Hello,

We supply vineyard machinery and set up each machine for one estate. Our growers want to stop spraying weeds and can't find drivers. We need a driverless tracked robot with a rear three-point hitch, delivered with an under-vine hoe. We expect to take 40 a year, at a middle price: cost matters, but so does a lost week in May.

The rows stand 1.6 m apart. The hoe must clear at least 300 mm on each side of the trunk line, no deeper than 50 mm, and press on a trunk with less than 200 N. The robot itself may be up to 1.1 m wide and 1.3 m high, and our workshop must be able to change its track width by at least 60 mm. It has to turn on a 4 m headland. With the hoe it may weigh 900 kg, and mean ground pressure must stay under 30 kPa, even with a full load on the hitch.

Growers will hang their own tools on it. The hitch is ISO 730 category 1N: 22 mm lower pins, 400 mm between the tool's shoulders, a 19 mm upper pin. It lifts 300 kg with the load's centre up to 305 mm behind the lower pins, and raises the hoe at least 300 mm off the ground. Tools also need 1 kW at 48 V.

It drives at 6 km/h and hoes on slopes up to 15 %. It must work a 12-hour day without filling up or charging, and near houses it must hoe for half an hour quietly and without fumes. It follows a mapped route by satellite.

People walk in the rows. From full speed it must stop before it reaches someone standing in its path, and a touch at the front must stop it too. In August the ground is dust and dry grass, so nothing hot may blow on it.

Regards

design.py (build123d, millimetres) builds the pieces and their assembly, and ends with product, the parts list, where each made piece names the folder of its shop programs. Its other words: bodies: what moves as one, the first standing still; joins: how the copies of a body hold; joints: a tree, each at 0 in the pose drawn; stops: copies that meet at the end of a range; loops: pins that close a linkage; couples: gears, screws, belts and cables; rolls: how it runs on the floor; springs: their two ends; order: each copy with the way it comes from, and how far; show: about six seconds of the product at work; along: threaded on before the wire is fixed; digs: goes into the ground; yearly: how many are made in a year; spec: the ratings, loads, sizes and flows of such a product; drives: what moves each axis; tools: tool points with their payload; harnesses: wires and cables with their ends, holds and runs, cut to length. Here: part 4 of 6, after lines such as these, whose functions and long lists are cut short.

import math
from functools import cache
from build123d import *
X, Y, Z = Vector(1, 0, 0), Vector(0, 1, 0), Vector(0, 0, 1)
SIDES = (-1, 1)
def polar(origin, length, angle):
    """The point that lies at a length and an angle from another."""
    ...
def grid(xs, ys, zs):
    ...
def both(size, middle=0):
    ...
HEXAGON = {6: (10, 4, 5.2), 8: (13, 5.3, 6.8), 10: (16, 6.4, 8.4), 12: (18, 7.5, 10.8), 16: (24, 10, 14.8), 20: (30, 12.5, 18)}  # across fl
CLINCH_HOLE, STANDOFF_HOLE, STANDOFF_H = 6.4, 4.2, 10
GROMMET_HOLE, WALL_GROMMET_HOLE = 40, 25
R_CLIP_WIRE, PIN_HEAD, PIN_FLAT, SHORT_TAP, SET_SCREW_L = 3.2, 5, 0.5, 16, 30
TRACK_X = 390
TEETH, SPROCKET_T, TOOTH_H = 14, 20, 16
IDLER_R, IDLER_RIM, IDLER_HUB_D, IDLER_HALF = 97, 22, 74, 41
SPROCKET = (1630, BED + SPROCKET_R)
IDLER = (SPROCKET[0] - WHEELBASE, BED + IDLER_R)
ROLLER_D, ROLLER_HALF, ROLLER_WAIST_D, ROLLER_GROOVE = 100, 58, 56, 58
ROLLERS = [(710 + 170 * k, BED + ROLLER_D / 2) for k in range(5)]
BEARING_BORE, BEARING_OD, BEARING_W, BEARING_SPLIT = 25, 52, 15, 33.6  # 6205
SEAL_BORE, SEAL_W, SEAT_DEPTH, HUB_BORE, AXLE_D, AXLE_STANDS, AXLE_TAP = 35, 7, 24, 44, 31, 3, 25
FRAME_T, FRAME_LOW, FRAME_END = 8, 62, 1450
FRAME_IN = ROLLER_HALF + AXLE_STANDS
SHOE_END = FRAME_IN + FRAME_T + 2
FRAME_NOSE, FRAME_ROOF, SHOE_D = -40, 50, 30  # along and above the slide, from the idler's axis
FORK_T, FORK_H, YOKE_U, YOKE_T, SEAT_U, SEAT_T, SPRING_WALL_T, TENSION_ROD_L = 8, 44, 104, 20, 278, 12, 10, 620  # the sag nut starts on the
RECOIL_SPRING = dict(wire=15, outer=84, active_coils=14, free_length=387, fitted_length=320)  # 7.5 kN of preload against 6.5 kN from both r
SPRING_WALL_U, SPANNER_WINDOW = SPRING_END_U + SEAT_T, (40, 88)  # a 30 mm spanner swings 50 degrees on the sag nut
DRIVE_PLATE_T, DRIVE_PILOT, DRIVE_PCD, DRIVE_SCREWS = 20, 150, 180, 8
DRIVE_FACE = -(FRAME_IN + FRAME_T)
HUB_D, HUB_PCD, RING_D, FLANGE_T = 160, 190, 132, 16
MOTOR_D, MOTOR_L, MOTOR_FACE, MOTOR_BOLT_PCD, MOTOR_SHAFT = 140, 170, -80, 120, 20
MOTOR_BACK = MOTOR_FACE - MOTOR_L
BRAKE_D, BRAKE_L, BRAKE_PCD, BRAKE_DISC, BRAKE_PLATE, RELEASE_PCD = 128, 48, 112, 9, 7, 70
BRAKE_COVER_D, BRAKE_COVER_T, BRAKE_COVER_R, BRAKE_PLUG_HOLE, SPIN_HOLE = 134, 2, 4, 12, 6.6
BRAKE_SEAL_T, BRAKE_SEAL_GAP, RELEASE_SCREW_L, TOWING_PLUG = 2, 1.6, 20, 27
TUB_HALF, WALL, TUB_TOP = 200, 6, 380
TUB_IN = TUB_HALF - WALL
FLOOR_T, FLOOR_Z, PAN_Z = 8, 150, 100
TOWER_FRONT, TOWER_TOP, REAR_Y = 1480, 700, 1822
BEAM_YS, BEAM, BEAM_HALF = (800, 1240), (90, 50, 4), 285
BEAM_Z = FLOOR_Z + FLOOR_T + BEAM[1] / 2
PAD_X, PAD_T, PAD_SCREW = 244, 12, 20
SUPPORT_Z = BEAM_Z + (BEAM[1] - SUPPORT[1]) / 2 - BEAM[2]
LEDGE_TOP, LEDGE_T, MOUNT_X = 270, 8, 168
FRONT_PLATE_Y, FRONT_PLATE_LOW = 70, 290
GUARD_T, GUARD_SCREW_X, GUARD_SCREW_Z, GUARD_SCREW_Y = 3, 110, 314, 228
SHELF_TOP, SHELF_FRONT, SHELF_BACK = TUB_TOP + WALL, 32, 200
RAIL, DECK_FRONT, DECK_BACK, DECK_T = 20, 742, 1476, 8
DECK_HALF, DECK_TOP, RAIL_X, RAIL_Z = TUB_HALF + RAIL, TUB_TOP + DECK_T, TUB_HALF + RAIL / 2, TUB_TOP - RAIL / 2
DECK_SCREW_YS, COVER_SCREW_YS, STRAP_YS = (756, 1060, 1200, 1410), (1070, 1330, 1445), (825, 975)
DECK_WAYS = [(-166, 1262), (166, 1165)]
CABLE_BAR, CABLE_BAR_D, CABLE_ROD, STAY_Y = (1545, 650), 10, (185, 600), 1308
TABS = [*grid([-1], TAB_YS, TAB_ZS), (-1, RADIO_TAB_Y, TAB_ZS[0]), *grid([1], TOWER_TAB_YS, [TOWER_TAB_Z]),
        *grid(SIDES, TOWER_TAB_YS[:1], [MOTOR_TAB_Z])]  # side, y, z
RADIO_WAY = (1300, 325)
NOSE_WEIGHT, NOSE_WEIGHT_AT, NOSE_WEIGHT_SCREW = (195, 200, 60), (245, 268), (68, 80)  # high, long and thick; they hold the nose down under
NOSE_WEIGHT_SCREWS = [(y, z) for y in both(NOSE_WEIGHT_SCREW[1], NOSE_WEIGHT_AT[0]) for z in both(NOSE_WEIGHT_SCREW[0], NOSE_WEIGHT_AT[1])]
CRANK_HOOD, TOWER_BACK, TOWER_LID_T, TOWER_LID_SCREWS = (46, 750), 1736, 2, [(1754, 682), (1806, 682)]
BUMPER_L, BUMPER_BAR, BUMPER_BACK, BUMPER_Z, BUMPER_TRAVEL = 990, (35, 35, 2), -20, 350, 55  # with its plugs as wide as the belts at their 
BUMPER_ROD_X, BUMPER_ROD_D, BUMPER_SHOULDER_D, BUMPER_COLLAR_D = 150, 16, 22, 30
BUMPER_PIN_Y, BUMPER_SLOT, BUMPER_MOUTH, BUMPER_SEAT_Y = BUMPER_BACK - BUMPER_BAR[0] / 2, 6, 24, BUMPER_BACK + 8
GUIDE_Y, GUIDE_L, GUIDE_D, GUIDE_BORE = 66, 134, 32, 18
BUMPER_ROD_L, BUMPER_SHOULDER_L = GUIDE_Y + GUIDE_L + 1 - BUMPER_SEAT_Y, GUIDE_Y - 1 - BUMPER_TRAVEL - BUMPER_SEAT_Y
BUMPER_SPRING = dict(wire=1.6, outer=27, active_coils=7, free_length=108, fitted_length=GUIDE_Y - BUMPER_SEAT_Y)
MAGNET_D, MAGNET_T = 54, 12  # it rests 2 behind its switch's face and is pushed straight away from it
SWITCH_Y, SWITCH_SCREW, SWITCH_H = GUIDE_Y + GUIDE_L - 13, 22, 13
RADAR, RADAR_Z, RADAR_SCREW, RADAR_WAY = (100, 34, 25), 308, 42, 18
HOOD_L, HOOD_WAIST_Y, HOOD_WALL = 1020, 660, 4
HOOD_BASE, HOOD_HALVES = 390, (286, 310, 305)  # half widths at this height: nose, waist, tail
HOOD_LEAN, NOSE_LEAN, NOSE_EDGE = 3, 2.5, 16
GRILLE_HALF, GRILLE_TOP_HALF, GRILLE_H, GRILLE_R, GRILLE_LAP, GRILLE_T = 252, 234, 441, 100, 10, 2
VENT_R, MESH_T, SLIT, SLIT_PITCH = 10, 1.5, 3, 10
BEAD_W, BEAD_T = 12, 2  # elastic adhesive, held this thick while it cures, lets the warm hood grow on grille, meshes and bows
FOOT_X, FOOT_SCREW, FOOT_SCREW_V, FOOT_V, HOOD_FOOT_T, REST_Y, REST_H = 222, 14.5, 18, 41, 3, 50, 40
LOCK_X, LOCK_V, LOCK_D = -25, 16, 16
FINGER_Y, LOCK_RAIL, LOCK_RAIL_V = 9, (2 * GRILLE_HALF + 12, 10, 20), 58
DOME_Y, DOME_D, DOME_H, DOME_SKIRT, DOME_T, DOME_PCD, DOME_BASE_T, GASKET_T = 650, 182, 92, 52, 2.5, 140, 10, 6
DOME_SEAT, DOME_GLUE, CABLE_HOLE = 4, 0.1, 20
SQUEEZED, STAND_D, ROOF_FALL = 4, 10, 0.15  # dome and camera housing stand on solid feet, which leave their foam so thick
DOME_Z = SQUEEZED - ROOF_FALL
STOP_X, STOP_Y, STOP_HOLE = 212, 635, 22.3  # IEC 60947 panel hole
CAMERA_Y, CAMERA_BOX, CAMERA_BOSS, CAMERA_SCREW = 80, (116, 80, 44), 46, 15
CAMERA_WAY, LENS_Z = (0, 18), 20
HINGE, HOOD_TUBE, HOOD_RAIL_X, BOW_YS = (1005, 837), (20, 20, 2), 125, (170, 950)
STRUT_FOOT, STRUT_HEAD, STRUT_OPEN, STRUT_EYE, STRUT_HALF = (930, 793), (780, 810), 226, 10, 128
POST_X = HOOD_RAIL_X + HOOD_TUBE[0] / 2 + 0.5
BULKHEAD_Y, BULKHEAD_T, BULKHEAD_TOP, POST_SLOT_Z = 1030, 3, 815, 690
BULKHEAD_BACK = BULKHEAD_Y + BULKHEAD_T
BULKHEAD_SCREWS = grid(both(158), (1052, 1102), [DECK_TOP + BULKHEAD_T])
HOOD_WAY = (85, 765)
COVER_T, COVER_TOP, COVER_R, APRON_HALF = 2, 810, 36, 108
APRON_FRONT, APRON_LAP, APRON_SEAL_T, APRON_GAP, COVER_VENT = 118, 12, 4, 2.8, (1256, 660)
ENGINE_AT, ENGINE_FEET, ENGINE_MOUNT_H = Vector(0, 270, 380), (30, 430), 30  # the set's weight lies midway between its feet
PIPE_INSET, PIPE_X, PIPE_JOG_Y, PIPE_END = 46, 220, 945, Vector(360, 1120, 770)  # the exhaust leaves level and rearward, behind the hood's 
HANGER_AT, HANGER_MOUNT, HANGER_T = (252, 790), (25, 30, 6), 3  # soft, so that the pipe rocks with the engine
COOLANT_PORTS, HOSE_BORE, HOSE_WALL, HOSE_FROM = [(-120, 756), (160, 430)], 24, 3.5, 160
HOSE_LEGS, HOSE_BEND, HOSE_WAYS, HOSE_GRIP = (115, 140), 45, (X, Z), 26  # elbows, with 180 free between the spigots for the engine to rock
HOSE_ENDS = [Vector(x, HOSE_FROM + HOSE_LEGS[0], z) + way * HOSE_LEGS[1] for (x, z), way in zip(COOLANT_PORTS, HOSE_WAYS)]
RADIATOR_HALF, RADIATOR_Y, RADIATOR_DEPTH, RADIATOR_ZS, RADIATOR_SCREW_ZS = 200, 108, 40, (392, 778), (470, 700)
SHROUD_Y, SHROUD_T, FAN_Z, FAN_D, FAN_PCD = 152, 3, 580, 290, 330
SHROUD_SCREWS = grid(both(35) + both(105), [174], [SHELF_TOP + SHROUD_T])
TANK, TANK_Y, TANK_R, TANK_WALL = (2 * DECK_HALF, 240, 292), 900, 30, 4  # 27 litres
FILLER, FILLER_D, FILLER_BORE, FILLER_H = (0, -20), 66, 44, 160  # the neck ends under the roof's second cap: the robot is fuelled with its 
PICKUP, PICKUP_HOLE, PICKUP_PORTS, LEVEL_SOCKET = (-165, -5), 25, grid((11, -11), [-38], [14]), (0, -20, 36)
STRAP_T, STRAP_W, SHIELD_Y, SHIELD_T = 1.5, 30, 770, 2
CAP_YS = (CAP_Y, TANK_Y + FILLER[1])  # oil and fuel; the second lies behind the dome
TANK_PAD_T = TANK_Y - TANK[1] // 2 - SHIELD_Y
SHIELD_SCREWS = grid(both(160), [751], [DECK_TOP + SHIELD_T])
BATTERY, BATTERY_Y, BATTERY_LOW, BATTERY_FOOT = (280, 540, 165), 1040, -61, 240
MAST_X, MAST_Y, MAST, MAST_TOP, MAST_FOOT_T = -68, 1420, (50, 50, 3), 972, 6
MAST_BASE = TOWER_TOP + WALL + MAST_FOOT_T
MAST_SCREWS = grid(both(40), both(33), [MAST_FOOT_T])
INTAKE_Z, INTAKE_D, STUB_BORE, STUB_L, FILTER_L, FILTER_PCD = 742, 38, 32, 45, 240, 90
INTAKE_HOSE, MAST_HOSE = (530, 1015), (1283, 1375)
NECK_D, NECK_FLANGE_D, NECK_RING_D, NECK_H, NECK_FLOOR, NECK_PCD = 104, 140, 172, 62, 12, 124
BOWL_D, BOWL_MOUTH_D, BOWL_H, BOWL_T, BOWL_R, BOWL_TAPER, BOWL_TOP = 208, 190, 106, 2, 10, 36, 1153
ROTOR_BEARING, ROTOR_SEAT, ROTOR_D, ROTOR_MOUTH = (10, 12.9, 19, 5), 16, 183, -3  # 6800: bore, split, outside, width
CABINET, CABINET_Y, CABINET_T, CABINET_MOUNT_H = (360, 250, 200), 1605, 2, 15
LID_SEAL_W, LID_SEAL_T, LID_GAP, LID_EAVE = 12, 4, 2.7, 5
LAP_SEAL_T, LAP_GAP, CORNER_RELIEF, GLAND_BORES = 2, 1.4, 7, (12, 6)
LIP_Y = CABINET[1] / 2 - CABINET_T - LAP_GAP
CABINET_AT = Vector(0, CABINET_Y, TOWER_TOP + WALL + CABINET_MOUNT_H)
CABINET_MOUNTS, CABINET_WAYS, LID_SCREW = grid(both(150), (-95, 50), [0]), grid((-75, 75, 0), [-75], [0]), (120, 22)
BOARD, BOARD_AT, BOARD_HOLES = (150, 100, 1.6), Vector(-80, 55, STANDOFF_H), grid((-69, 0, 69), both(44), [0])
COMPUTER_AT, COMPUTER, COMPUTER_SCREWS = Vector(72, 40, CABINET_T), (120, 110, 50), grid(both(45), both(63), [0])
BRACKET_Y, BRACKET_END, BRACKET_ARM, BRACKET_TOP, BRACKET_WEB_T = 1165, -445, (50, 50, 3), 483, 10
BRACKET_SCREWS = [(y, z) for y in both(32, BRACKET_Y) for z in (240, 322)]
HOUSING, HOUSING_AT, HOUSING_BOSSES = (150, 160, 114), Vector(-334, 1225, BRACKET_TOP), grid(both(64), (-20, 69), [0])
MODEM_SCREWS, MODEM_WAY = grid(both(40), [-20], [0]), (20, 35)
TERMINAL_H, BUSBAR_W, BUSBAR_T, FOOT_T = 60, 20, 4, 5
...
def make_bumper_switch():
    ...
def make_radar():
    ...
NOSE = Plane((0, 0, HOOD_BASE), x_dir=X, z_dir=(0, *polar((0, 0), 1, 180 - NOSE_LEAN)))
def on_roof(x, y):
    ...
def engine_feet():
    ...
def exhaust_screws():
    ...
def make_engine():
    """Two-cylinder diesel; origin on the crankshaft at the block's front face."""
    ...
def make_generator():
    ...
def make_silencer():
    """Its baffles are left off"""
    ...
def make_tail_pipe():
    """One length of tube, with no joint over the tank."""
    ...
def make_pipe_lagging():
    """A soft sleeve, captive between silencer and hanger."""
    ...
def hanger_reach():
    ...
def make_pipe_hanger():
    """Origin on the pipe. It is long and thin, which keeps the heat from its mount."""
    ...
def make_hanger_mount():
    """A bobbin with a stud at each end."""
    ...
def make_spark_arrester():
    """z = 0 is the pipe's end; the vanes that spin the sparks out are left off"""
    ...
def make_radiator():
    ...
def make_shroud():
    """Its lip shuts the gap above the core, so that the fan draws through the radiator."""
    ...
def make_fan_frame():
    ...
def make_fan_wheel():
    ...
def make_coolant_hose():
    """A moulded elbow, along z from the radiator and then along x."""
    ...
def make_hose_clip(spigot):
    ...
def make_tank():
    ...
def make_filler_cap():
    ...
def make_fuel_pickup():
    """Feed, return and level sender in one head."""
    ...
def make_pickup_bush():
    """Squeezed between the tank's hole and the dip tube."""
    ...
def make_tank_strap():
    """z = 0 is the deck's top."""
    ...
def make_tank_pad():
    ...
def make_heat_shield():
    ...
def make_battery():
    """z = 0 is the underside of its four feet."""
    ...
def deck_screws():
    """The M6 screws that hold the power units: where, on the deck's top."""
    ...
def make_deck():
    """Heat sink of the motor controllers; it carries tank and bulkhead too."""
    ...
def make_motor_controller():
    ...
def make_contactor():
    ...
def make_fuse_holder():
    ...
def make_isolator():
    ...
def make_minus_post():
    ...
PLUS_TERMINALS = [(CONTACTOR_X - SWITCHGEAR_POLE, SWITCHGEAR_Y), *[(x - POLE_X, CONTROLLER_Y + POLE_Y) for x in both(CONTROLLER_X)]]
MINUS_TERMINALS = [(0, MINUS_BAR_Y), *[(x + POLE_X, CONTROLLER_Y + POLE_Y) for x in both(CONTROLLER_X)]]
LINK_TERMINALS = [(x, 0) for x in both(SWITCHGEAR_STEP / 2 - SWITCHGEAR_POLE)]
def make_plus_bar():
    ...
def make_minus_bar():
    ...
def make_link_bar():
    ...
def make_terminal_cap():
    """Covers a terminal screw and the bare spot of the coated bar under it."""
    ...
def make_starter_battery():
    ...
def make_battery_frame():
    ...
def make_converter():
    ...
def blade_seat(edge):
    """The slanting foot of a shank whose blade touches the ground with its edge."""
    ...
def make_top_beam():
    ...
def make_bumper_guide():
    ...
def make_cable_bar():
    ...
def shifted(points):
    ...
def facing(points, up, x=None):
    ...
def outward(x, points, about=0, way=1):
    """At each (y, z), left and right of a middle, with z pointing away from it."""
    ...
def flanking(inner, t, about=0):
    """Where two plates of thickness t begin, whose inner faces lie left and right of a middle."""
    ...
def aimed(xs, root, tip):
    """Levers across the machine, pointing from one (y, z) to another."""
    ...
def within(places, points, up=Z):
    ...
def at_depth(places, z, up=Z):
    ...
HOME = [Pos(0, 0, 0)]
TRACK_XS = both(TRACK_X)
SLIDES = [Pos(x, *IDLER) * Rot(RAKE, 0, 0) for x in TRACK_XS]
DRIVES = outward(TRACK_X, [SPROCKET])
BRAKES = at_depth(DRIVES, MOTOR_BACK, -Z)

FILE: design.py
HUBS = [(x, p, IDLER_HALF if p == IDLER else ROLLER_HALF) for x in TRACK_XS for p in [*ROLLERS, IDLER]]
BUMPER_RODS = facing(grid(both(BUMPER_ROD_X), [BUMPER_SEAT_Y], [BUMPER_Z]), Y, Z)
RADAR_PLACE = [frame((0, FRONT_PLATE_Y - GUARD_T, RADAR_Z), -Y, X)]
GUIDES = at_depth(BUMPER_RODS, GUIDE_Y - BUMPER_SEAT_Y)
ENGINE, CABINET_PLACE, HOUSING_PLACE, TOOL = [Pos(ENGINE_AT)], [Pos(CABINET_AT)], [Pos(HOUSING_AT)], [Pos(TOOLBAR_AT)]
TANK_PLACE, MAST_PLACE, FAN_PLACE = [Pos(0, TANK_Y, DECK_TOP)], [Pos(MAST_X, MAST_Y, 0)], [frame((0, SHROUD_Y, FAN_Z), Y, X)]
FILTER_PLACE, FUSE_BOX_PLACE = [frame((MAST_X, BULKHEAD_BACK, INTAKE_Z), Y, X)], [frame((0, BULKHEAD_BACK, FUSE_BOX_Z), Y, X)]
OUTLET_PLACE = [frame((OUTLET[0], REAR_Y, OUTLET[1]), Y, X)]
HANGER_PLACE = [frame((HANGER_AT[0], BULKHEAD_BACK, HANGER_AT[1]), Y, X)]
ROTOR_PLACE = at_depth(MAST_PLACE, BOWL_TOP - BOWL_T - ROTOR_SEAT)
GRILLE_FACE = [Location(NOSE.offset(-HOOD_WALL - BEAD_T))]
BOW_TOPS = at_depth([on_roof(0, y) for y in BOW_YS], -HOOD_WALL - BEAD_T)
LOCK = within(GRILLE_FACE, [(LOCK_X, LOCK_V, 0)])
FOOT_SCREWS = within(GRILLE_FACE, [(x, FOOT_SCREW_V, 0) for foot in both(FOOT_X) for x in both(FOOT_SCREW, foot)])
STOPS, DOME, CAMERA = [on_roof(x, STOP_Y) for x in both(STOP_X)], [on_roof(0, DOME_Y)], [on_roof(0, CAMERA_Y)]
BUS_Z = DECK_TOP + TERMINAL_H
LINK_BARS = shifted(grid(both(SWITCHGEAR_STEP / 2, FUSE_X), [SWITCHGEAR_Y], [BUS_Z]))
LID_SCREWS = [frame(CABINET_AT + (x, side * CABINET[1] / 2, LID_SCREW[1]), Y * side, X) for side in SIDES for x in both(LID_SCREW[0])]
STRUT_XS = both(POST_X - 0.6 - STRUT_EYE / 2)
STRAP_XS = [x for middle in both(LINK_MID) for x in flanking(LIFT_FORK_W / 2, LIFT_STRAP_T, middle)]
LIFT_RODS, TOP_BALLS = aimed(both(LINK_MID), ARM_END, LIFT_POINT), [*aimed([0], TOP_ANCHOR, TOP_END), *aimed([0], TOP_END, TOP_ANCHOR)]
LOWER_BALLS = [place for x in both(LINK_MID) for ends in ((PIVOT, LOWER_END), (LOWER_END, PIVOT)) for place in aimed([x], *ends)]
LINK_UP = Vector(0, *polar((0, 0), 1, LOWER_ANGLE + 90))
STABILISER_EYES = [Vector(side * (LINK_X - STABILISER_REACH), *polar(PIVOT, s, LOWER_ANGLE)) + LINK_UP * STABILISER_T / 2 for side, s in zip(SIDES, STABILISER_AT)]
CLEVIS_IN, CLEVIS_OUT = both(LOWER_BALL_W / 2 + 2 + CLEVIS_T, LINK_MID)
SLEEVE_RISE = (SLEEVE[1] - TOOLBAR[1]) / 2 - SLEEVE[2]
SLEEVE_SOCKET_Y = (SLEEVE[0] + SOCKET_TUBE[0]) / 2
SHORT_SOCKETS = within(TOOL, grid(both(STEM_X), [REAR_SOCKET_Y], [0]))
LONG_SOCKETS = [*within(TOOL, grid(both(TINE_X), [REAR_SOCKET_Y], [0])), *within(TOOL, grid(both(HOE_X), [-SLEEVE_SOCKET_Y], [0]), -Z)]
SOCKET_SCREWS = SHORT_SOCKETS + at_depth(LONG_SOCKETS, SOCKET_SCREW - LONG_SOCKET / 2)
SHANK_FEET = [Pos(*tuple((p * Pos(0, -SHANK_SHIFT)).position)[:2]) for p in LONG_SOCKETS]
KNIFE_AXES = shifted(grid(both(KNIFE_X), [KNIFE_Y], [0]))
KNIVES = [place * Rot(0, 0, side * KNIFE_SWEEP) for place, side in zip(KNIFE_AXES, SIDES)]
BLADES = at_depth([p * blade_seat(SWEEP_EDGE) for p in SHANK_FEET] + [p * blade_seat(KNIFE_EDGE) for p in KNIVES], -BLADE_T)
EAR_ZS = both((SLEEVE[1] + KNIFE_PLATE_T) / 2, TOOLBAR_AT.Z + SLEEVE_RISE)
BUFFER_AXIS = (KNIFE_Y + BUFFER_ARM, EAR_ZS[1] + KNIFE_PLATE_T / 2 + BUFFER_RISE)
WHEEL = (TOOLBAR_AT.Y + REAR_SOCKET_Y - SHANK_SHIFT, WHEEL_Z)
KNOBS = within(TOOL, [(side * x, 0, 0) for side in SIDES for x in KNOB_XS])


def hub_ends(depth):
    return [p for x, centre, end in HUBS for p in outward(end - depth, [centre], x)]


def handed(places, zs):
    """A flat piece, drawn for the right side, is turned over for the left."""
    return [place * frame((0, 0, z), Z * side, X * side) for place, side in zip(places, SIDES) for z in zs]


def by_knives(point, z):
    return [Vector(side * (KNIFE_X + point[0]), KNIFE_Y + point[1], z) for side in SIDES]


def hooked(a, b):
    way = (b - a).normalized()
    return frame(a - way * HOOK_REACH, way, Z.cross(way))


def vent_mesh_place(side):
    taper, lean = (HOOD_HALVES[1] - HOOD_HALVES[0]) / HOOD_WAIST_Y, math.tan(math.radians(HOOD_LEAN))
    x = HOOD_HALVES[0] + HOOD_BASE * lean - HOOD_WALL - BEAD_T - MESH_T / 2 - 0.05
    return frame((side * x, 0, 0), (1, -side * taper, side * lean), (side * taper, 1, 0))


PINS = {  # diameter, grip, where the heads bear
    "Actuator pin": (LINK_PIN, 2 * (FORK_X + LINK_T), facing([(FORK_X + LINK_T, *p) for p in (ACTUATOR_FOOT, CRANK_END)], X, Y)),
    "Strap pin": (LINK_PIN, LIFT_FORK_W + 2 * LIFT_STRAP_T, outward(STRAP_XS[-1] + LIFT_STRAP_T, [ARM_END, LIFT_POINT])),
    "Stabiliser pin": (STABILISER_PIN, 2 * STABILISER_T, facing([eye + LINK_UP * STABILISER_T for eye in STABILISER_EYES], LINK_UP, LINK_UP.cross(X))),
    "Lower hitch pin": (LOWER_PIN, CLEVIS_OUT - CLEVIS_IN, outward(CLEVIS_OUT, [LOWER_END])),
    "Top hitch pin": (TOP_PIN, 2 * (TOP_FORK_X + TOP_FORK_T), facing([(TOP_FORK_X + TOP_FORK_T, *p) for p in (TOP_ANCHOR, TOP_END)], X, Z)),
    "Hinge pin": (8, WALL + HOOD_TUBE[0] + 0.5, [frame((side * (POST_X + WALL), *HINGE), X * side, -Y) for side in SIDES]),
    "Strut pin": (8, WALL + STRUT_EYE + 0.5, [frame((side * (POST_X + WALL - inset), *p), X * side, Y) for p, inset in ((STRUT_FOOT, 0), (STRUT_HEAD, 0.5)) for side in SIDES]),
    "Bumper pin": (8, BUMPER_BAR[1], facing(grid(both(BUMPER_ROD_X), [BUMPER_PIN_Y], [BUMPER_Z + BUMPER_BAR[1] / 2]), Z, Y)),
}
HITCH_PINS = ("Lower hitch pin", "Top hitch pin")

PLACES = {
    # chassis
    "Side plate": shifted(grid(flanking(TUB_IN, WALL), [0], [0])),
    "Floor": HOME,
    "Cross beam": shifted(grid([0], BEAM_YS, [BEAM_Z])),
    "Clamp pad": shifted(grid(both(PAD_X), BEAM_YS, [BEAM_Z + BEAM[1] / 2])),
    "Clamp screw": shifted([p for pad in both(PAD_X) for p in grid(both(PAD_SCREW, pad), BEAM_YS, [BEAM_Z + BEAM[1] / 2 + PAD_T])]),
    "Ledge": shifted(grid(both(MOUNT_X), [0], [LEDGE_TOP - LEDGE_T])),
    "Front plate": [Pos(0, FRONT_PLATE_Y, 0)],
    "Nose shelf": [Pos(0, 0, TUB_TOP)],
    "Deck rail": shifted(grid(both(RAIL_X), [0], [RAIL_Z])),
    "Tower top": [Pos(0, 0, TOWER_TOP)],
    "Tower lid": HOME,
    "Tower lid screw": outward(TUB_HALF + TOWER_LID_T, TOWER_LID_SCREWS),
    "Top beam": [frame((10 - TUB_IN, REAR_Y + TOP_BEAM[0] / 2, TOP_BEAM_Z), X, Y)],
    "Top link lug": aimed(flanking(TOP_FORK_X, TOP_FORK_T), TOP_ANCHOR, polar(TOP_ANCHOR, 1, 0)),
    "Actuator lug": aimed(flanking(FORK_X, LINK_T), ACTUATOR_FOOT, polar(ACTUATOR_FOOT, 1, 0)),
    "Cable bar": [frame((-TUB_HALF, *CABLE_BAR), X), *facing(grid(both(CABLE_ROD[0]), [BULKHEAD_Y], [CABLE_ROD[1]]), Y)],
    "Tie tab": [frame((side * TUB_IN, y, z), Z, X * -side) for side, y, z in TABS],
    "Front guard": HOME,
    "Guard screw": [*facing(grid(both(GUARD_SCREW_X), [FRONT_PLATE_Y - GUARD_T], [GUARD_SCREW_Z]), -Y), *facing(grid(both(GUARD_SCREW_X), [GUARD_SCREW_Y], [FLOOR_Z - GUARD_T]), -Z)],
    "Wall grommet": outward(TUB_IN, [RADIO_WAY]),
    "Nose weight": outward(TUB_HALF, [NOSE_WEIGHT_AT]),
    "Nose weight screw": outward(TUB_HALF + NOSE_WEIGHT[2], NOSE_WEIGHT_SCREWS),
    # bumper
    "Bumper guide": GUIDES,
    "Guide bush": [*GUIDES, *at_depth(GUIDES, GUIDE_L, -Z)],
    "Bumper bar": [Pos(0, BUMPER_PIN_Y, BUMPER_Z)],
    "Bumper plug": outward(BUMPER_L / 2, [(BUMPER_PIN_Y, BUMPER_Z)]),
    "Bumper rod": BUMPER_RODS,
    "Bumper spacer": [frame((x, BUMPER_PIN_Y, BUMPER_Z + way * BUMPER_ROD_D / 2), Z * way) for x in both(BUMPER_ROD_X) for way in SIDES],
    "Bumper spring": BUMPER_RODS,
    "Switch magnet": at_depth(BUMPER_RODS, BUMPER_ROD_L),
    "Magnet screw": at_depth(BUMPER_RODS, BUMPER_ROD_L + MAGNET_T),
    "Bumper switch": shifted(grid(both(BUMPER_ROD_X), [SWITCH_Y], [TUB_TOP])),
    "Switch screw": facing([(x, SWITCH_Y, TUB_TOP - SWITCH_H) for rod in both(BUMPER_ROD_X) for x in both(SWITCH_SCREW, rod)], -Z),
    "Radar": RADAR_PLACE,
    "Radar screw": within(RADAR_PLACE, grid(both(RADAR_SCREW), [0], [FOOT_T])),
    # running gear
    "Frame wall": shifted([(x, 0, 0) for track in TRACK_XS for x in flanking(FRAME_IN, FRAME_T, track)]),
    "Frame top": at_depth(SLIDES, FRAME_ROOF),
    "Spring wall": within(SLIDES, [(0, SPRING_WALL_U + SPRING_WALL_T, 0)], -Y),
    "Drive plate": shifted([(x, *SPROCKET) for x in flanking(TRACK_X + DRIVE_FACE - DRIVE_PLATE_T, DRIVE_PLATE_T)]),
    "Support beam": [frame((side * (TRACK_X + DRIVE_FACE), y, SUPPORT_Z), X * -side, Y * -side) for side in SIDES for y in BEAM_YS],
    "Roller": facing([(x, *p) for x in TRACK_XS for p in ROLLERS], X),
    "Roller axle": facing([(x, *p) for x in TRACK_XS for p in ROLLERS], X),
    "Roller screw": [p for x in TRACK_XS for p in outward(FRAME_IN + FRAME_T, ROLLERS, x)],
    "Idler": at_depth(SLIDES, 0, X),
    "Idler axle": at_depth(SLIDES, 0, X),
    "Bearing inner ring": hub_ends(SEAT_DEPTH),
    "Bearing outer ring": hub_ends(SEAT_DEPTH),
    "Seal sleeve": hub_ends(SEAT_DEPTH - BEARING_W),
    "Shaft seal": hub_ends(SEAL_W + 1),
    "Fork arm": within(SLIDES, grid(flanking(IDLER_HALF + AXLE_STANDS, FORK_T), [0], [0])),
    "Fork yoke": within(SLIDES, [(0, YOKE_U, 0)], Y),
    "Slide shoe": [p for x in TRACK_XS for p in outward(IDLER_HALF + AXLE_STANDS + FORK_T, [IDLER], x)],
    "Idler screw": [p for x in TRACK_XS for p in outward(SHOE_END, [IDLER], x)],
    "Tension rod": within(SLIDES, [(0, YOKE_U + TENSION_ROD_L, 0)], Y),
    "Tension nut": within(SLIDES, grid([0], (YOKE_U + YOKE_T, SEAT_U - 2 * HEXAGON[20][2], SEAT_U - HEXAGON[20][2]), [0]), Y),
    "Spring seat": [place for slide in SLIDES for u, way in ((SEAT_U, Y), (SPRING_WALL_U, -Y)) for place in within([slide], [(0, u, 0)], way)],
    "Recoil spring": within(SLIDES, [(0, SEAT_U + SEAT_T, 0)], Y),
    "Sag nut": within(SLIDES, [(0, SPRING_WALL_U + SPRING_WALL_T, 0)], Y),
    "Track belt": shifted([(x, *SPROCKET) for x in TRACK_XS]),
    # track drives
    "Drive spindle": DRIVES,
    "Drive hub": DRIVES,
    "Towing plug": at_depth(DRIVES, 76),
    "Drive carrier": DRIVES,
    "Drive sun": DRIVES,
    "Drive main bearing": at_depth(DRIVES, -22),
    "Drive lip seal": at_depth(DRIVES, -24, -Z),
    "Drive screw": within(DRIVES, ring(DRIVE_PCD, DRIVE_SCREWS, DRIVE_FACE - DRIVE_PLATE_T), -Z),
    "Sprocket": DRIVES,
    "Sprocket screw": within(DRIVES, ring(HUB_PCD, DRIVE_SCREWS, SPROCKET_T / 2)),
    "Motor housing": DRIVES,
    "Motor stator": at_depth(DRIVES, MOTOR_BACK + 26),
    "Motor bearing": within(DRIVES, grid([0], [0], (MOTOR_BACK + 6, MOTOR_FACE - 18))),
    "Motor rotor": DRIVES,
    "Motor bolt": within(DRIVES, ring(MOTOR_BOLT_PCD, 2, MOTOR_BACK + 9, 90), -Z),
    "Brake body": BRAKES,
    "Brake disc": BRAKES,
    "Brake screw": within(BRAKES, ring(BRAKE_PCD, 3, BRAKE_L - 8)),
    "Brake rim gasket": BRAKES,
    "Brake end gasket": at_depth(BRAKES, BRAKE_L),
    "Brake cover": at_depth(BRAKES, BRAKE_L + BRAKE_SEAL_GAP, -Z),
    "Release screw": within(BRAKES, ring(RELEASE_PCD, 2, BRAKE_L + BRAKE_SEAL_GAP + BRAKE_COVER_T)),
    # engine bay
    "Engine mount": within(ENGINE, [(x, y, z - ENGINE_MOUNT_H) for x, y, z in engine_feet()]),
    "Engine": ENGINE,
    "Generator": ENGINE,
    "Engine screw": within(ENGINE, [(x, y, z + 12) for x, y, z in engine_feet()]),
    "Silencer": ENGINE,
    "Exhaust screw": within(ENGINE, [(x, y + 8, z) for x, y, z in exhaust_screws()], Y),
    "Tail pipe": HOME,
    "Pipe lagging": HOME,
    "Spark arrester": [frame(PIPE_END, Y, X)],
    "Pipe hanger": [frame((PIPE_END.X, BULKHEAD_BACK + HANGER_MOUNT[1], PIPE_END.Z), Y, hanger_reach())],
    "Hanger mount": HANGER_PLACE,
    "Hanger nut": [*at_depth(HANGER_PLACE, -BULKHEAD_T, -Z), *at_depth(HANGER_PLACE, HANGER_MOUNT[1] + HANGER_T)],
    "Radiator": [Pos(0, RADIATOR_Y, 0)],
    "Radiator screw": outward(RADIATOR_HALF + SHROUD_T, [(RADIATOR_Y, z) for z in RADIATOR_SCREW_ZS]),
    "Shroud": HOME,
    "Shroud screw": shifted(SHROUD_SCREWS),
    "Fan frame": FAN_PLACE,
    "Fan wheel": FAN_PLACE,
    "Fan screw": within(FAN_PLACE, ring(FAN_PCD, 4, -SHROUD_T, 45), -Z),
    "Coolant hose": [frame((x, HOSE_FROM, z), Y, way) for (x, z), way in zip(COOLANT_PORTS, HOSE_WAYS)],
    "Coolant clip": [p for (x, z), end, way in zip(COOLANT_PORTS, HOSE_ENDS, HOSE_WAYS) for p in (frame((x, HOSE_FROM + 9, z), Y, X), frame(end - way * 9, way, Y.cross(way)))],
    "Battery": [Pos(0, BATTERY_Y, LEDGE_TOP)],
    "Battery screw": shifted(grid(both(MOUNT_X), both(BATTERY_FOOT, BATTERY_Y), [LEDGE_TOP + FOOT_T])),
    "Tank": TANK_PLACE,
    "Filler cap": within(TANK_PLACE, [(*FILLER, TANK[2] + FILLER_H)]),
    "Fuel pickup": within(TANK_PLACE, [(*PICKUP, TANK[2])]),
    "Pickup bush": within(TANK_PLACE, [(*PICKUP, TANK[2])]),
    "Tank strap": shifted(grid([0], STRAP_YS, [DECK_TOP])),
    "Strap screw": outward(DECK_HALF + STRAP_T, [(y, RAIL_Z) for y in STRAP_YS]),
    "Tank pad": facing(grid([0], (SHIELD_Y, BULKHEAD_Y - TANK_PAD_T), [DECK_TOP + 70]), Y, X),
    "Heat shield": HOME,
    "Shield screw": shifted(SHIELD_SCREWS),
    # deck
    "Deck": [Pos(0, 0, TUB_TOP)],
    "Deck screw": shifted(grid(both(RAIL_X), DECK_SCREW_YS, [DECK_TOP])),
    "Deck grommet": shifted([(*p, TUB_TOP) for p in DECK_WAYS]),
    "Motor controller": shifted(grid(both(CONTROLLER_X), [CONTROLLER_Y], [DECK_TOP])),
    "Contactor": [Pos(CONTACTOR_X, SWITCHGEAR_Y, DECK_TOP)],
    "Main fuse": [Pos(FUSE_X, SWITCHGEAR_Y, DECK_TOP)],
    "Isolator": [Pos(ISOLATOR_X, SWITCHGEAR_Y, DECK_TOP)],
    "Minus post": [Pos(0, MINUS_POST_Y, DECK_TOP)],
    "Converter": [Pos(CONVERTER_AT)],
    "Unit screw": shifted([p + Z * FOOT_T for p in deck_screws()]),
    "Plus bar": [Pos(0, 0, BUS_Z)],
    "Minus bar": [Pos(0, 0, BUS_Z)],
    "Link bar": LINK_BARS,
    "Terminal screw": at_depth([*shifted([(*p, BUS_Z) for p in PLUS_TERMINALS + MINUS_TERMINALS]), *within(LINK_BARS, LINK_TERMINALS)], BUSBAR_T),
    "Starter battery": [Pos(STARTER_AT)],
    "Battery frame": [Pos(STARTER_AT)],
    "Battery clamp": [Pos(STARTER_AT + Z * STARTER_BATTERY[2])],
    "Battery clamp screw": within([Pos(STARTER_AT)], grid(both(CLAMP_SCREW), [0], [STARTER_BATTERY[2] + FOOT_T])),
    "Bulkhead": HOME,
    "Hinge post": shifted(grid(flanking(POST_X, WALL), [0], [0])),
    "Rod stay": [Pos(0, STAY_Y, DECK_TOP) * Rot(0, 0, turn) for turn in (180, 0)],
    "Stay screw": shifted(grid(both(RAIL_X), [STAY_Y], [DECK_TOP + FOOT_T])),
    "Bulkhead screw": shifted(BULKHEAD_SCREWS),
    "Bulkhead grommet": [frame((HOOD_WAY[0], BULKHEAD_Y, HOOD_WAY[1]), Y)],
    "Fuse box": FUSE_BOX_PLACE,
    "Air filter": FILTER_PLACE,
    "Filter cartridge": FILTER_PLACE,
    "Filter screw": [*within(FILTER_PLACE, ring(FILTER_PCD, 2, -BULKHEAD_T), -Z), *at_depth(within(FUSE_BOX_PLACE, FUSE_BOX_SCREWS), -BULKHEAD_T, -Z)],
    "Intake hose": [frame((MAST_X, INTAKE_HOSE[0], INTAKE_Z), Y)],
    "Mast hose": [frame((MAST_X, MAST_HOSE[0], INTAKE_Z), Y)],
    "Air hose clip": facing([(MAST_X, y, INTAKE_Z) for start, end in (INTAKE_HOSE, MAST_HOSE) for y in (start + 8, end - 8)], Y, X),
    "Rear cover": HOME,
    "Vent baffle": [frame((side * DECK_HALF, *COVER_VENT), Z, X * side) for side in SIDES],
    "Cover screw": outward(DECK_HALF + COVER_T, [(y, RAIL_Z) for y in COVER_SCREW_YS]),
    "Implement socket": OUTLET_PLACE,
    "Socket screw": within(OUTLET_PLACE, grid(both(OUTLET_SCREW), both(OUTLET_SCREW), [FOOT_T])),
    # mast
    "Mast foot": at_depth(MAST_PLACE, MAST_BASE - MAST_FOOT_T),
    "Mast screw": within(at_depth(MAST_PLACE, MAST_BASE - MAST_FOOT_T), MAST_SCREWS),
    "Mast": at_depth(MAST_PLACE, MAST_BASE),
    "Intake stub": within(MAST_PLACE, [(0, -MAST[1] / 2, INTAKE_Z)], -Y),
    "Mast apron": at_depth(MAST_PLACE, COVER_TOP - APRON_GAP),
    "Apron seal": at_depth(MAST_PLACE, COVER_TOP - APRON_GAP),
    "Mast plate": at_depth(MAST_PLACE, MAST_TOP),
    "Mast gusset": [MAST_PLACE[0] * Pos(0, 0, MAST_TOP) * Rot(0, 0, turn) for turn in (180, 0)],
    "Intake neck": at_depth(MAST_PLACE, MAST_TOP + WALL),
    "Neck screw": within(MAST_PLACE, ring(NECK_PCD, 4, MAST_TOP, 45), -Z),
    "Bowl post": at_depth(MAST_PLACE, MAST_TOP + WALL + NECK_FLOOR),
    "Post screw": at_depth(MAST_PLACE, MAST_TOP + WALL, -Z),
    "Swirl ring": at_depth(MAST_PLACE, MAST_TOP + WALL + NECK_H),
    "Dust rotor": ROTOR_PLACE,
    "Rotor inner ring": ROTOR_PLACE,
    "Rotor outer ring": ROTOR_PLACE,
    "Intake bowl": at_depth(MAST_PLACE, BOWL_TOP - BOWL_T, -Z),
    "Bowl rib": at_depth(MAST_PLACE, BOWL_TOP - BOWL_T, -Z),
    "Bowl knob": at_depth(MAST_PLACE, BOWL_TOP),
    # cabinet and side housing
    "Cabinet mount": at_depth(within(CABINET_PLACE, CABINET_MOUNTS), -CABINET_MOUNT_H),
    "Cabinet base": CABINET_PLACE,
    "Cabinet screw": at_depth(within(CABINET_PLACE, CABINET_MOUNTS), CABINET_T),
    "Cabinet grommet": within(CABINET_PLACE, CABINET_WAYS[:1]),
    "Cabinet gland": within(CABINET_PLACE, CABINET_WAYS[1:]),
    "Clinch nut": [*within(CABINET_PLACE, [COMPUTER_AT + p - Z * CABINET_T for p in COMPUTER_SCREWS], -Z), *at_depth(LID_SCREWS, -2 * CABINET_T - LAP_GAP, -Z)],

    "Standoff": within(CABINET_PLACE, [BOARD_AT + p - Z * STANDOFF_H for p in BOARD_HOLES]),
    "Safety board": within(CABINET_PLACE, [BOARD_AT]),
    "Board screw": within(CABINET_PLACE, [BOARD_AT + p + Z * BOARD[2] for p in BOARD_HOLES]),
    "Computer": within(CABINET_PLACE, [COMPUTER_AT]),
    "Computer screw": within(CABINET_PLACE, [COMPUTER_AT + p + Z * 3 for p in COMPUTER_SCREWS]),
    "Cabinet lid": CABINET_PLACE,
    "Lid seal": within(CABINET_PLACE, grid(both((CABINET[0] - LID_SEAL_W) / 2 + LID_EAVE), [0], [0])),
    "Lap seal": [frame(CABINET_AT + (0, side * LIP_Y, LID_SCREW[1]), Y * side, X) for side in SIDES],
    "Corner seal": within(CABINET_PLACE, grid(both((CABINET[0] - CORNER_RELIEF) / 2), both(LIP_Y + (LAP_GAP - CORNER_RELIEF) / 2), [0])),
    "Lid screw": LID_SCREWS,
    "Bracket foot": [Pos(-TUB_HALF - WALL, 0, 0)],
    "Bracket web": [Pos(0, BRACKET_Y, 0)],
    "Bracket arm": [frame((BRACKET_END, BRACKET_Y, BRACKET_TOP - WALL - BRACKET_ARM[1] / 2), X, Y)],
    "Bracket plug": [frame((BRACKET_END, BRACKET_Y, BRACKET_TOP - WALL - BRACKET_ARM[1] / 2), -X, Y)],
    "Bracket shelf": HOUSING_PLACE,
    "Bracket screw": facing([(-TUB_HALF - WALL, *p) for p in BRACKET_SCREWS], -X),
    "Radio housing": HOUSING_PLACE,
    "Housing screw": at_depth(within(HOUSING_PLACE, HOUSING_BOSSES), -WALL, -Z),
    "Modem": HOUSING_PLACE,
    "Modem screw": at_depth(within(HOUSING_PLACE, MODEM_SCREWS), -WALL, -Z),
    # hood
    "Hood": HOME,
    "Hood rail": shifted([(x, *HINGE) for x in both(HOOD_RAIL_X)]),
    "Hood bow": within(BOW_TOPS, [(-HOOD_RAIL_X - HOOD_TUBE[0] / 2, 0, -HOOD_TUBE[1] / 2)], X),
    "Strut lug": aimed(flanking(POST_X - 0.5, WALL), STRUT_HEAD, polar(STRUT_HEAD, 1, -90)),
    "Gas spring tube": aimed(STRUT_XS, STRUT_HEAD, STRUT_FOOT),
    "Gas spring rod": aimed(STRUT_XS, STRUT_FOOT, STRUT_HEAD),
    "Grille": at_depth(GRILLE_FACE, -GRILLE_T),
    "Vent mesh": [vent_mesh_place(side) for side in SIDES],
    "Grille bead": GRILLE_FACE,
    "Vent bead": [vent_mesh_place(side) * Pos(0, 0, side * (MESH_T + BEAD_T) / 2) for side in SIDES],
    "Bow bead": BOW_TOPS,
    "Hood foot": within(GRILLE_FACE, grid(both(FOOT_X), [0], [-GRILLE_T])),
    "Lock rail": within(GRILLE_FACE, [(0, LOCK_RAIL_V, -GRILLE_T)]),
    "Grille screw": FOOT_SCREWS,
    "Grille nut": at_depth(FOOT_SCREWS, -GRILLE_T - HOOD_FOOT_T, -Z),
    "Hood rest": shifted(grid(both(FOOT_X), [REST_Y], [SHELF_TOP])),
    "Lock barrel": LOCK,
    "Lock nut": at_depth(LOCK, -GRILLE_T, -Z),
    "Lock plug": LOCK,
    "Lock hook": LOCK,
    "Dome gasket": at_depth(DOME, DOME_Z - GASKET_T),
    "Dome spacer": within(DOME, ring(DOME_PCD, 4, -ROOF_FALL, 45)),
    "Dome base": at_depth(DOME, DOME_Z),
    "Antenna": at_depth(DOME, DOME_Z + DOME_BASE_T),
    "Dome": at_depth(DOME, DOME_Z + DOME_SEAT + DOME_GLUE),
    "Dome screw": within(DOME, ring(DOME_PCD, 4, -HOOD_WALL - 0.19, 45), -Z),
    "Stop button body": STOPS,
    "Stop button head": STOPS,
    "Stop button nut": at_depth(STOPS, -HOOD_WALL - 0.02, -Z),
    "Stop button contacts": STOPS,
    "Camera": CAMERA,
    "Camera screw": within(CAMERA, grid(both(CAMERA_SCREW), [0], [-HOOD_WALL]), -Z),
    "Camera gasket": at_depth(CAMERA, SQUEEZED - GASKET_T),
    "Camera housing": at_depth(CAMERA, SQUEEZED),
    "Camera window": within(CAMERA, [(0, 3 - CAMERA_BOX[1] / 2, LENS_Z)], Y),
    "Camera housing screw": within(CAMERA, grid(both(CAMERA_BOSS), [0], [-HOOD_WALL]), -Z),
    "Service cap": [on_roof(0, y) for y in CAP_YS],
    # hitch
    "Rock bearing": outward(TUB_IN, [ROCK]),
    "Rock bearing screw": within(outward(TUB_IN, [ROCK]), ring(ROCK_PCD, 4, -ROCK_FLANGE_T, 45), -Z),
    "Rockshaft": [frame((0, *ROCK), X, Y)],
    "Journal": [frame((side * LINK_X, *ROCK), X * -side, Y) for side in SIDES],
    "Rock spacer": outward(FORK_X + LINK_T, [ROCK]),
    "Crank spacer": [frame((-FORK_X, *ROCK), X)],
    "Crank": aimed(flanking(FORK_X, LINK_T), ROCK, CRANK_END),
    "Lift arm": aimed(flanking(LINK_X, LINK_T), ROCK, ARM_END),
    "End cap": [*outward(LINK_X + LINK_T, [ROCK]), *outward(PIVOT_END, [PIVOT]), *outward(WHEEL_X + WHEEL_HUB / 2 + 0.5, [WHEEL])],
    "Actuator case": aimed([0], ACTUATOR_FOOT, CRANK_END),
    "Actuator rod": [aimed([0], ACTUATOR_FOOT, CRANK_END)[0] * Pos(math.dist(ACTUATOR_FOOT, CRANK_END), 0)],
    "Pivot shaft": outward(PIVOT_LUG_X - CLEVIS_T, [PIVOT]),
    "Pivot lug": aimed(flanking(PIVOT_LUG_X, CLEVIS_T), PIVOT, polar(PIVOT, 1, 180)),
    "Lower link": aimed(flanking(LINK_X, LINK_T), PIVOT, LOWER_END),
    "Ball housing": LOWER_BALLS,
    "Link ball": LOWER_BALLS,
    "Stabiliser": [frame(STABILISER_EYES[0], LINK_UP, STABILISER_EYES[1] - STABILISER_EYES[0])],
    "Stabiliser lug": [frame(eye - LINK_UP * STABILISER_T, LINK_UP, X * -side) for side, eye in zip(SIDES, STABILISER_EYES)],
    "Lift strap": aimed(STRAP_XS, LIFT_POINT, ARM_END),
    "Strap spacer": within(LIFT_RODS, [(LIFT_ROD_L - LIFT_FORKS[1], 0, 0)], X),
    "Lift cheek": aimed(STRAP_XS, ARM_END, LIFT_POINT),
    "Cheek spacer": within(LIFT_RODS, [(LIFT_FORKS[0] - LIFT_BLOCK, 0, 0)], X),
    "Levelling spindle": within(LIFT_RODS, [(SPINDLE_AT, 0, 0)], X),
    "Levelling nut": within(LIFT_RODS, [(LIFT_ROD_L - LIFT_FORKS[1], 0, 0)], -X),
    "Fork washer": aimed([x for middle in both(LINK_MID) for x in flanking(LINK_T / 2, FORK_WASHER_T, middle)], ARM_END, LIFT_POINT),
    "Top link": within(aimed([0], TOP_ANCHOR, TOP_END), [(BALL_REACH, 0, 0)], X),
    "Ball end": TOP_BALLS[:1],
    "Top link nut": within(TOP_BALLS[:1], [(BALL_REACH, 0, 0)], -X),
    "Left-hand ball end": TOP_BALLS[1:],
    "Left-hand nut": within(TOP_BALLS[1:], [(BALL_REACH, 0, 0)], -X),
    # hoe frame
    "Toolbar": within(TOOL, [(-TOOLBAR_HALF, 0, 0)], X),
    "Clevis plate": within(TOOL, grid((*flanking(CLEVIS_IN, CLEVIS_T), *flanking(CLEVIS_OUT - CLEVIS_T, CLEVIS_T)), [0], [0])),
    "Headstock leg": [TOOL[0] * Rot(0, 0, turn) for turn in (180, 0)],
    "Sleeve": [frame(TOOLBAR_AT + (side * SLEEVE_XS[0], 0, SLEEVE_RISE), X * side, Y * side) for side in SIDES],
    "Short socket": at_depth(SHORT_SOCKETS, -SHORT_SOCKET / 2),
    "Long socket": at_depth(LONG_SOCKETS, -LONG_SOCKET / 2),
    "Weld nut": [*within(SOCKET_SCREWS, [(0, SOCKET_TUBE[1] / 2, 0)], Y), *at_depth(KNOBS, SLEEVE[1] / 2 + SLEEVE_RISE)],
    "Shank screw": within(SOCKET_SCREWS, [(0, SHANK[1] / 2 - SHANK_SHIFT + SET_SCREW_L, 0)], Y),
    "Shank lock nut": within(SOCKET_SCREWS, [(0, SOCKET_TUBE[1] / 2 + HEXAGON[12][2], 0)], Y),
    "Star knob": at_depth(KNOBS, TOOLBAR[1] / 2 + KNOB_REACH),
    "Tine shank": SHANK_FEET[:2],
    "Hoe shank": SHANK_FEET[2:],
    "Sweep": BLADES[:4],
    "Left knife": BLADES[4:5],
    "Right knife": BLADES[5:],
    "Blade screw": within(BLADES, BLADE_SCREWS, -Z),
    "Knife ear": handed(KNIFE_AXES, EAR_ZS),
    "Knife housing": at_depth(KNIFE_AXES, KNIFE_HOUSING_ZS[0]),
    "Pivot bush": [place * frame((0, 0, z), way) for place in KNIFE_AXES for z, way in zip(KNIFE_HOUSING_ZS, (Z, -Z))],
    "Knife shaft": KNIVES,
    "Knife collar": at_depth(KNIFE_AXES, KNIFE_HOUSING_ZS[0] - THRUST - 0.5 - KNIFE_PLATE_T),
    "Feeler": handed(KNIVES, [FEELER_Z]),
    "Knife lever": handed(KNIFE_AXES, [KNIFE_TOP + KNIFE_PLATE_T / 2]),
    "Lever screw": within(at_depth(KNIVES, KNIFE_TOP + KNIFE_PLATE_T), BLADE_SCREWS),
    "Stop post": shifted(by_knives(STOP_POST, EAR_ZS[1] + KNIFE_PLATE_T / 2)),
    "Buffer seat": outward(KNIFE_X + BUFFER_SEAT_X, [BUFFER_AXIS]),
    "Knife buffer": outward(KNIFE_X + BUFFER_SEAT_X, [BUFFER_AXIS], way=-1),
    "Striker pad": outward(KNIFE_X + STRIKER_X, [BUFFER_AXIS], way=-1),
    "Spring post": shifted(by_knives(SPRING_POST, KNIFE_SPRING_Z)),
    "Anchor post": shifted(by_knives(ANCHOR_POST, KNIFE_SPRING_Z)),
    "Knife spring": [hooked(a, b) for a, b in zip(by_knives(ANCHOR_POST, KNIFE_SPRING_Z), by_knives(SPRING_POST, KNIFE_SPRING_Z))],
    "Wheel stem": shifted([(x, *WHEEL) for x in both(STEM_X)]),
    "Wheel axle": outward(STEM_X + SHANK[0] / 2, [WHEEL]),
    "Wheel rim": outward(WHEEL_X + 0.25, [WHEEL]),
    "Wheel tyre": outward(WHEEL_X + 0.25, [WHEEL]),
    "Mudguard": [frame((side * (STEM_X + SHANK[0] / 2), WHEEL[0], MUDGUARD_Z), Z, X * side) for side in SIDES],
    "Pin stop": [place * Pos(PINS[name][0] / 2 + PIN_FLAT + 0.05, 0) for name in HITCH_PINS for place in PINS[name][2]],
    **{name: places for name, (_, _, places) in PINS.items()},
    **{f"{name} clip": at_depth(places, -clip_depth(d, grip)) for name, (d, grip, places) in PINS.items()},
}
PLACES["Mudguard rib"] = at_depth(PLACES["Mudguard"], MUDGUARD_T)
PLACES["Cap screw"] = at_depth(PLACES["End cap"], CAP_T)
PLACES["Terminal cap"] = PLACES["Terminal screw"]


def placed(name, piece):
    return [place * piece for place in PLACES[name]]


if __name__ == "__main__":
    assembly = Compound(children=[
        *placed("Side plate", make_side_plate()),  # Side plate
        *placed("Floor", make_floor()),  # Floor
        *placed("Cross beam", make_cross_beam()),  # Cross beam
        *placed("Clamp pad", make_clamp_pad()),  # Clamp pad
        *placed("Clamp screw", make_hex_bolt(12, 35)),  # Clamp screw
        *placed("Ledge", make_ledge()),  # Ledge
        *placed("Front plate", make_front_plate()),  # Front plate
        *placed("Nose shelf", make_nose_shelf()),  # Nose shelf
        *placed("Deck rail", make_deck_rail()),  # Deck rail
        *placed("Tower top", make_tower_top()),  # Tower top
        *placed("Tower lid", make_tower_lid()),  # Tower lid
        *placed("Tower lid screw", make_button_screw(6, 10)),  # Tower lid screw
        *placed("Top beam", make_top_beam()),  # Top beam
        *placed("Top link lug", make_top_link_lug()),  # Top link lug
        *placed("Actuator lug", make_actuator_lug()),  # Actuator lug
        *placed("Cable bar", make_cable_bar()),  # Cable bar
        *placed("Tie tab", make_tie_tab()),  # Tie tab
        *placed("Front guard", make_front_guard()),  # Front guard
        *placed("Guard screw", make_hex_bolt(6, 10)),  # Guard screw
        *placed("Wall grommet", make_grommet(WALL_GROMMET_HOLE, WALL)),  # Wall grommet
        *placed("Nose weight", make_nose_weight()),  # Nose weight
        *placed("Nose weight screw", make_hex_bolt(8, 70)),  # Nose weight screw
        *placed("Bumper guide", make_bumper_guide()),  # Bumper guide
        *placed("Guide bush", make_guide_bush()),  # Guide bush
        *placed("Bumper bar", make_bumper_bar()),  # Bumper bar
        *placed("Bumper plug", make_tube_plug(BUMPER_BAR)),  # Bumper plug
        *placed("Bumper rod", make_bumper_rod()),  # Bumper rod
        *placed("Bumper spacer", make_round(14, 7, 8.2)),  # Bumper spacer
        *placed("Bumper spring", make_spring(BUMPER_SPRING)),  # Bumper spring
        *placed("Switch magnet", make_round(MAGNET_D, MAGNET_T, 8.5)),  # Switch magnet
        *placed("Magnet screw", make_cap_screw(8, 25)),  # Magnet screw
        *placed("Bumper switch", make_bumper_switch()),  # Bumper switch
        *placed("Switch screw", make_cap_screw(4, 18)),  # Switch screw
        *placed("Radar", make_radar()),  # Radar
        *placed("Radar screw", make_cap_screw(5, 16)),  # Radar screw
        *placed("Frame wall", make_frame_wall()),  # Frame wall
        *placed("Frame top", make_frame_top()),  # Frame top
        *placed("Spring wall", make_spring_wall()),  # Spring wall
        *placed("Drive plate", make_drive_plate()),  # Drive plate
        *placed("Support beam", make_support_beam()),  # Support beam
        *placed("Roller", make_roller()),  # Roller
        *placed("Roller axle", make_axle(ROLLER_HALF)),  # Roller axle
        *placed("Roller screw", make_hex_bolt(12, 30)),  # Roller screw
        *placed("Idler", make_idler()),  # Idler
        *placed("Idler axle", make_axle(IDLER_HALF)),  # Idler axle
        *placed("Bearing inner ring", make_round(BEARING_SPLIT, BEARING_W, BEARING_BORE)),  # Bearing inner ring
        *placed("Bearing outer ring", make_round(BEARING_OD, BEARING_W, BEARING_SPLIT + 0.4)),  # Bearing outer ring
        *placed("Seal sleeve", make_seal_sleeve()),  # Seal sleeve
        *placed("Shaft seal", make_shaft_seal(SEAL_BORE, BEARING_OD, SEAL_W)),  # Shaft seal
        *placed("Fork arm", make_fork_arm()),  # Fork arm
        *placed("Fork yoke", make_fork_yoke()),  # Fork yoke
        *placed("Slide shoe", make_slide_shoe()),  # Slide shoe
        *placed("Idler screw", make_hex_bolt(12, 45)),  # Idler screw
        *placed("Tension rod", make_threaded_rod()),  # Tension rod
        *placed("Tension nut", make_nut(20)),  # Tension nut
        *placed("Spring seat", make_spring_seat()),  # Spring seat
        *placed("Recoil spring", make_spring(RECOIL_SPRING)),  # Recoil spring
        *placed("Sag nut", make_nut(20, locking=True)),  # Sag nut
        *placed("Track belt", make_track_belt()),  # Track belt
        *placed("Drive spindle", make_drive_spindle()),  # Drive spindle
        *placed("Drive hub", make_drive_hub()),  # Drive hub
        *placed("Towing plug", make_towing_plug()),  # Towing plug
        *placed("Drive carrier", make_drive_carrier()),  # Drive carrier
        *placed("Drive sun", make_drive_sun()),  # Drive sun
        *placed("Drive main bearing", make_round(RING_D, 34, 90)),  # Drive main bearing
        *placed("Drive lip seal", make_shaft_seal(90, RING_D, 10)),  # Drive lip seal
        *placed("Drive screw", make_cap_screw(10, 35)),  # Drive screw
        *placed("Sprocket", make_sprocket()),  # Sprocket
        *placed("Sprocket screw", make_cap_screw(10, 35)),  # Sprocket screw
        *placed("Motor housing", make_motor_housing()),  # Motor housing
        *placed("Motor stator", make_round(108, MOTOR_L - 50, 68)),  # Motor stator
        *placed("Motor bearing", make_round(47, 14, MOTOR_SHAFT)),  # Motor bearing
        *placed("Motor rotor", make_motor_rotor()),  # Motor rotor
        *placed("Motor bolt", make_cap_screw(8, 180)),  # Motor bolt
        *placed("Brake body", make_brake_body()),  # Brake body
        *placed("Brake disc", make_brake_disc()),  # Brake disc
        *placed("Brake screw", make_cap_screw(6, 50)),  # Brake screw
        *placed("Brake rim gasket", make_brake_rim_gasket()),  # Brake rim gasket
        *placed("Brake end gasket", make_brake_end_gasket()),  # Brake end gasket
        *placed("Brake cover", make_brake_cover()),  # Brake cover
        *placed("Release screw", make_cap_screw(5, RELEASE_SCREW_L)),  # Release screw
        *placed("Engine mount", make_rubber_mount(40, ENGINE_MOUNT_H, 8)),  # Engine mount
        *placed("Engine", make_engine()),  # Engine
        *placed("Generator", make_generator()),  # Generator
        *placed("Engine screw", make_hex_bolt(8, 20)),  # Engine screw
        *placed("Silencer", make_silencer()),  # Silencer
        *placed("Exhaust screw", make_hex_bolt(8, 20)),  # Exhaust screw
        *placed("Tail pipe", make_tail_pipe()),  # Tail pipe
        *placed("Pipe lagging", make_pipe_lagging()),  # Pipe lagging
        *placed("Spark arrester", make_spark_arrester()),  # Spark arrester
        *placed("Pipe hanger", make_pipe_hanger()),  # Pipe hanger
        *placed("Hanger mount", make_hanger_mount()),  # Hanger mount
        *placed("Hanger nut", make_nut(HANGER_MOUNT[2], locking=True)),  # Hanger nut
        *placed("Radiator", make_radiator()),  # Radiator
        *placed("Radiator screw", make_hex_bolt(6, 12)),  # Radiator screw
        *placed("Shroud", make_shroud()),  # Shroud
        *placed("Shroud screw", make_hex_bolt(6, 10)),  # Shroud screw
        *placed("Fan frame", make_fan_frame()),  # Fan frame
        *placed("Fan wheel", make_fan_wheel()),  # Fan wheel
        *placed("Fan screw", make_button_screw(6, 12)),  # Fan screw
        *placed("Coolant hose", make_coolant_hose()),  # Coolant hose
        *placed("Coolant clip", make_hose_clip(HOSE_BORE)),  # Coolant clip
        *placed("Battery", make_battery()),  # Battery
        *placed("Battery screw", make_cap_screw(8, 16)),  # Battery screw
        *placed("Tank", make_tank()),  # Tank
        *placed("Filler cap", make_filler_cap()),  # Filler cap
        *placed("Fuel pickup", make_fuel_pickup()),  # Fuel pickup
        *placed("Pickup bush", make_pickup_bush()),  # Pickup bush
        *placed("Tank strap", make_tank_strap()),  # Tank strap
        *placed("Strap screw", make_hex_bolt(6, 12)),  # Strap screw
        *placed("Tank pad", make_tank_pad()),  # Tank pad
        *placed("Heat shield", make_heat_shield()),  # Heat shield
        *placed("Shield screw", make_cap_screw(6, 10)),  # Shield screw
        *placed("Deck", make_deck()),  # Deck
        *placed("Deck screw", make_cap_screw(6, 20)),  # Deck screw
        *placed("Deck grommet", make_grommet(GROMMET_HOLE, DECK_T)),  # Deck grommet
        *placed("Motor controller", make_motor_controller()),  # Motor controller
        *placed("Contactor", make_contactor()),  # Contactor
        *placed("Main fuse", make_fuse_holder()),  # Main fuse
        *placed("Isolator", make_isolator()),  # Isolator
        *placed("Minus post", make_minus_post()),  # Minus post
        *placed("Converter", make_converter()),  # Converter
        *placed("Unit screw", make_cap_screw(6, 12)),  # Unit screw
        *placed("Plus bar", make_plus_bar()),  # Plus bar
        *placed("Minus bar", make_minus_bar()),  # Minus bar
        *placed("Link bar", make_link_bar()),  # Link bar
        *placed("Terminal screw", make_hex_bolt(8, 16)),  # Terminal screw
        *placed("Terminal cap", make_terminal_cap()),  # Terminal cap
        *placed("Starter battery", make_starter_battery()),  # Starter battery
        *placed("Battery frame", make_battery_frame()),  # Battery frame
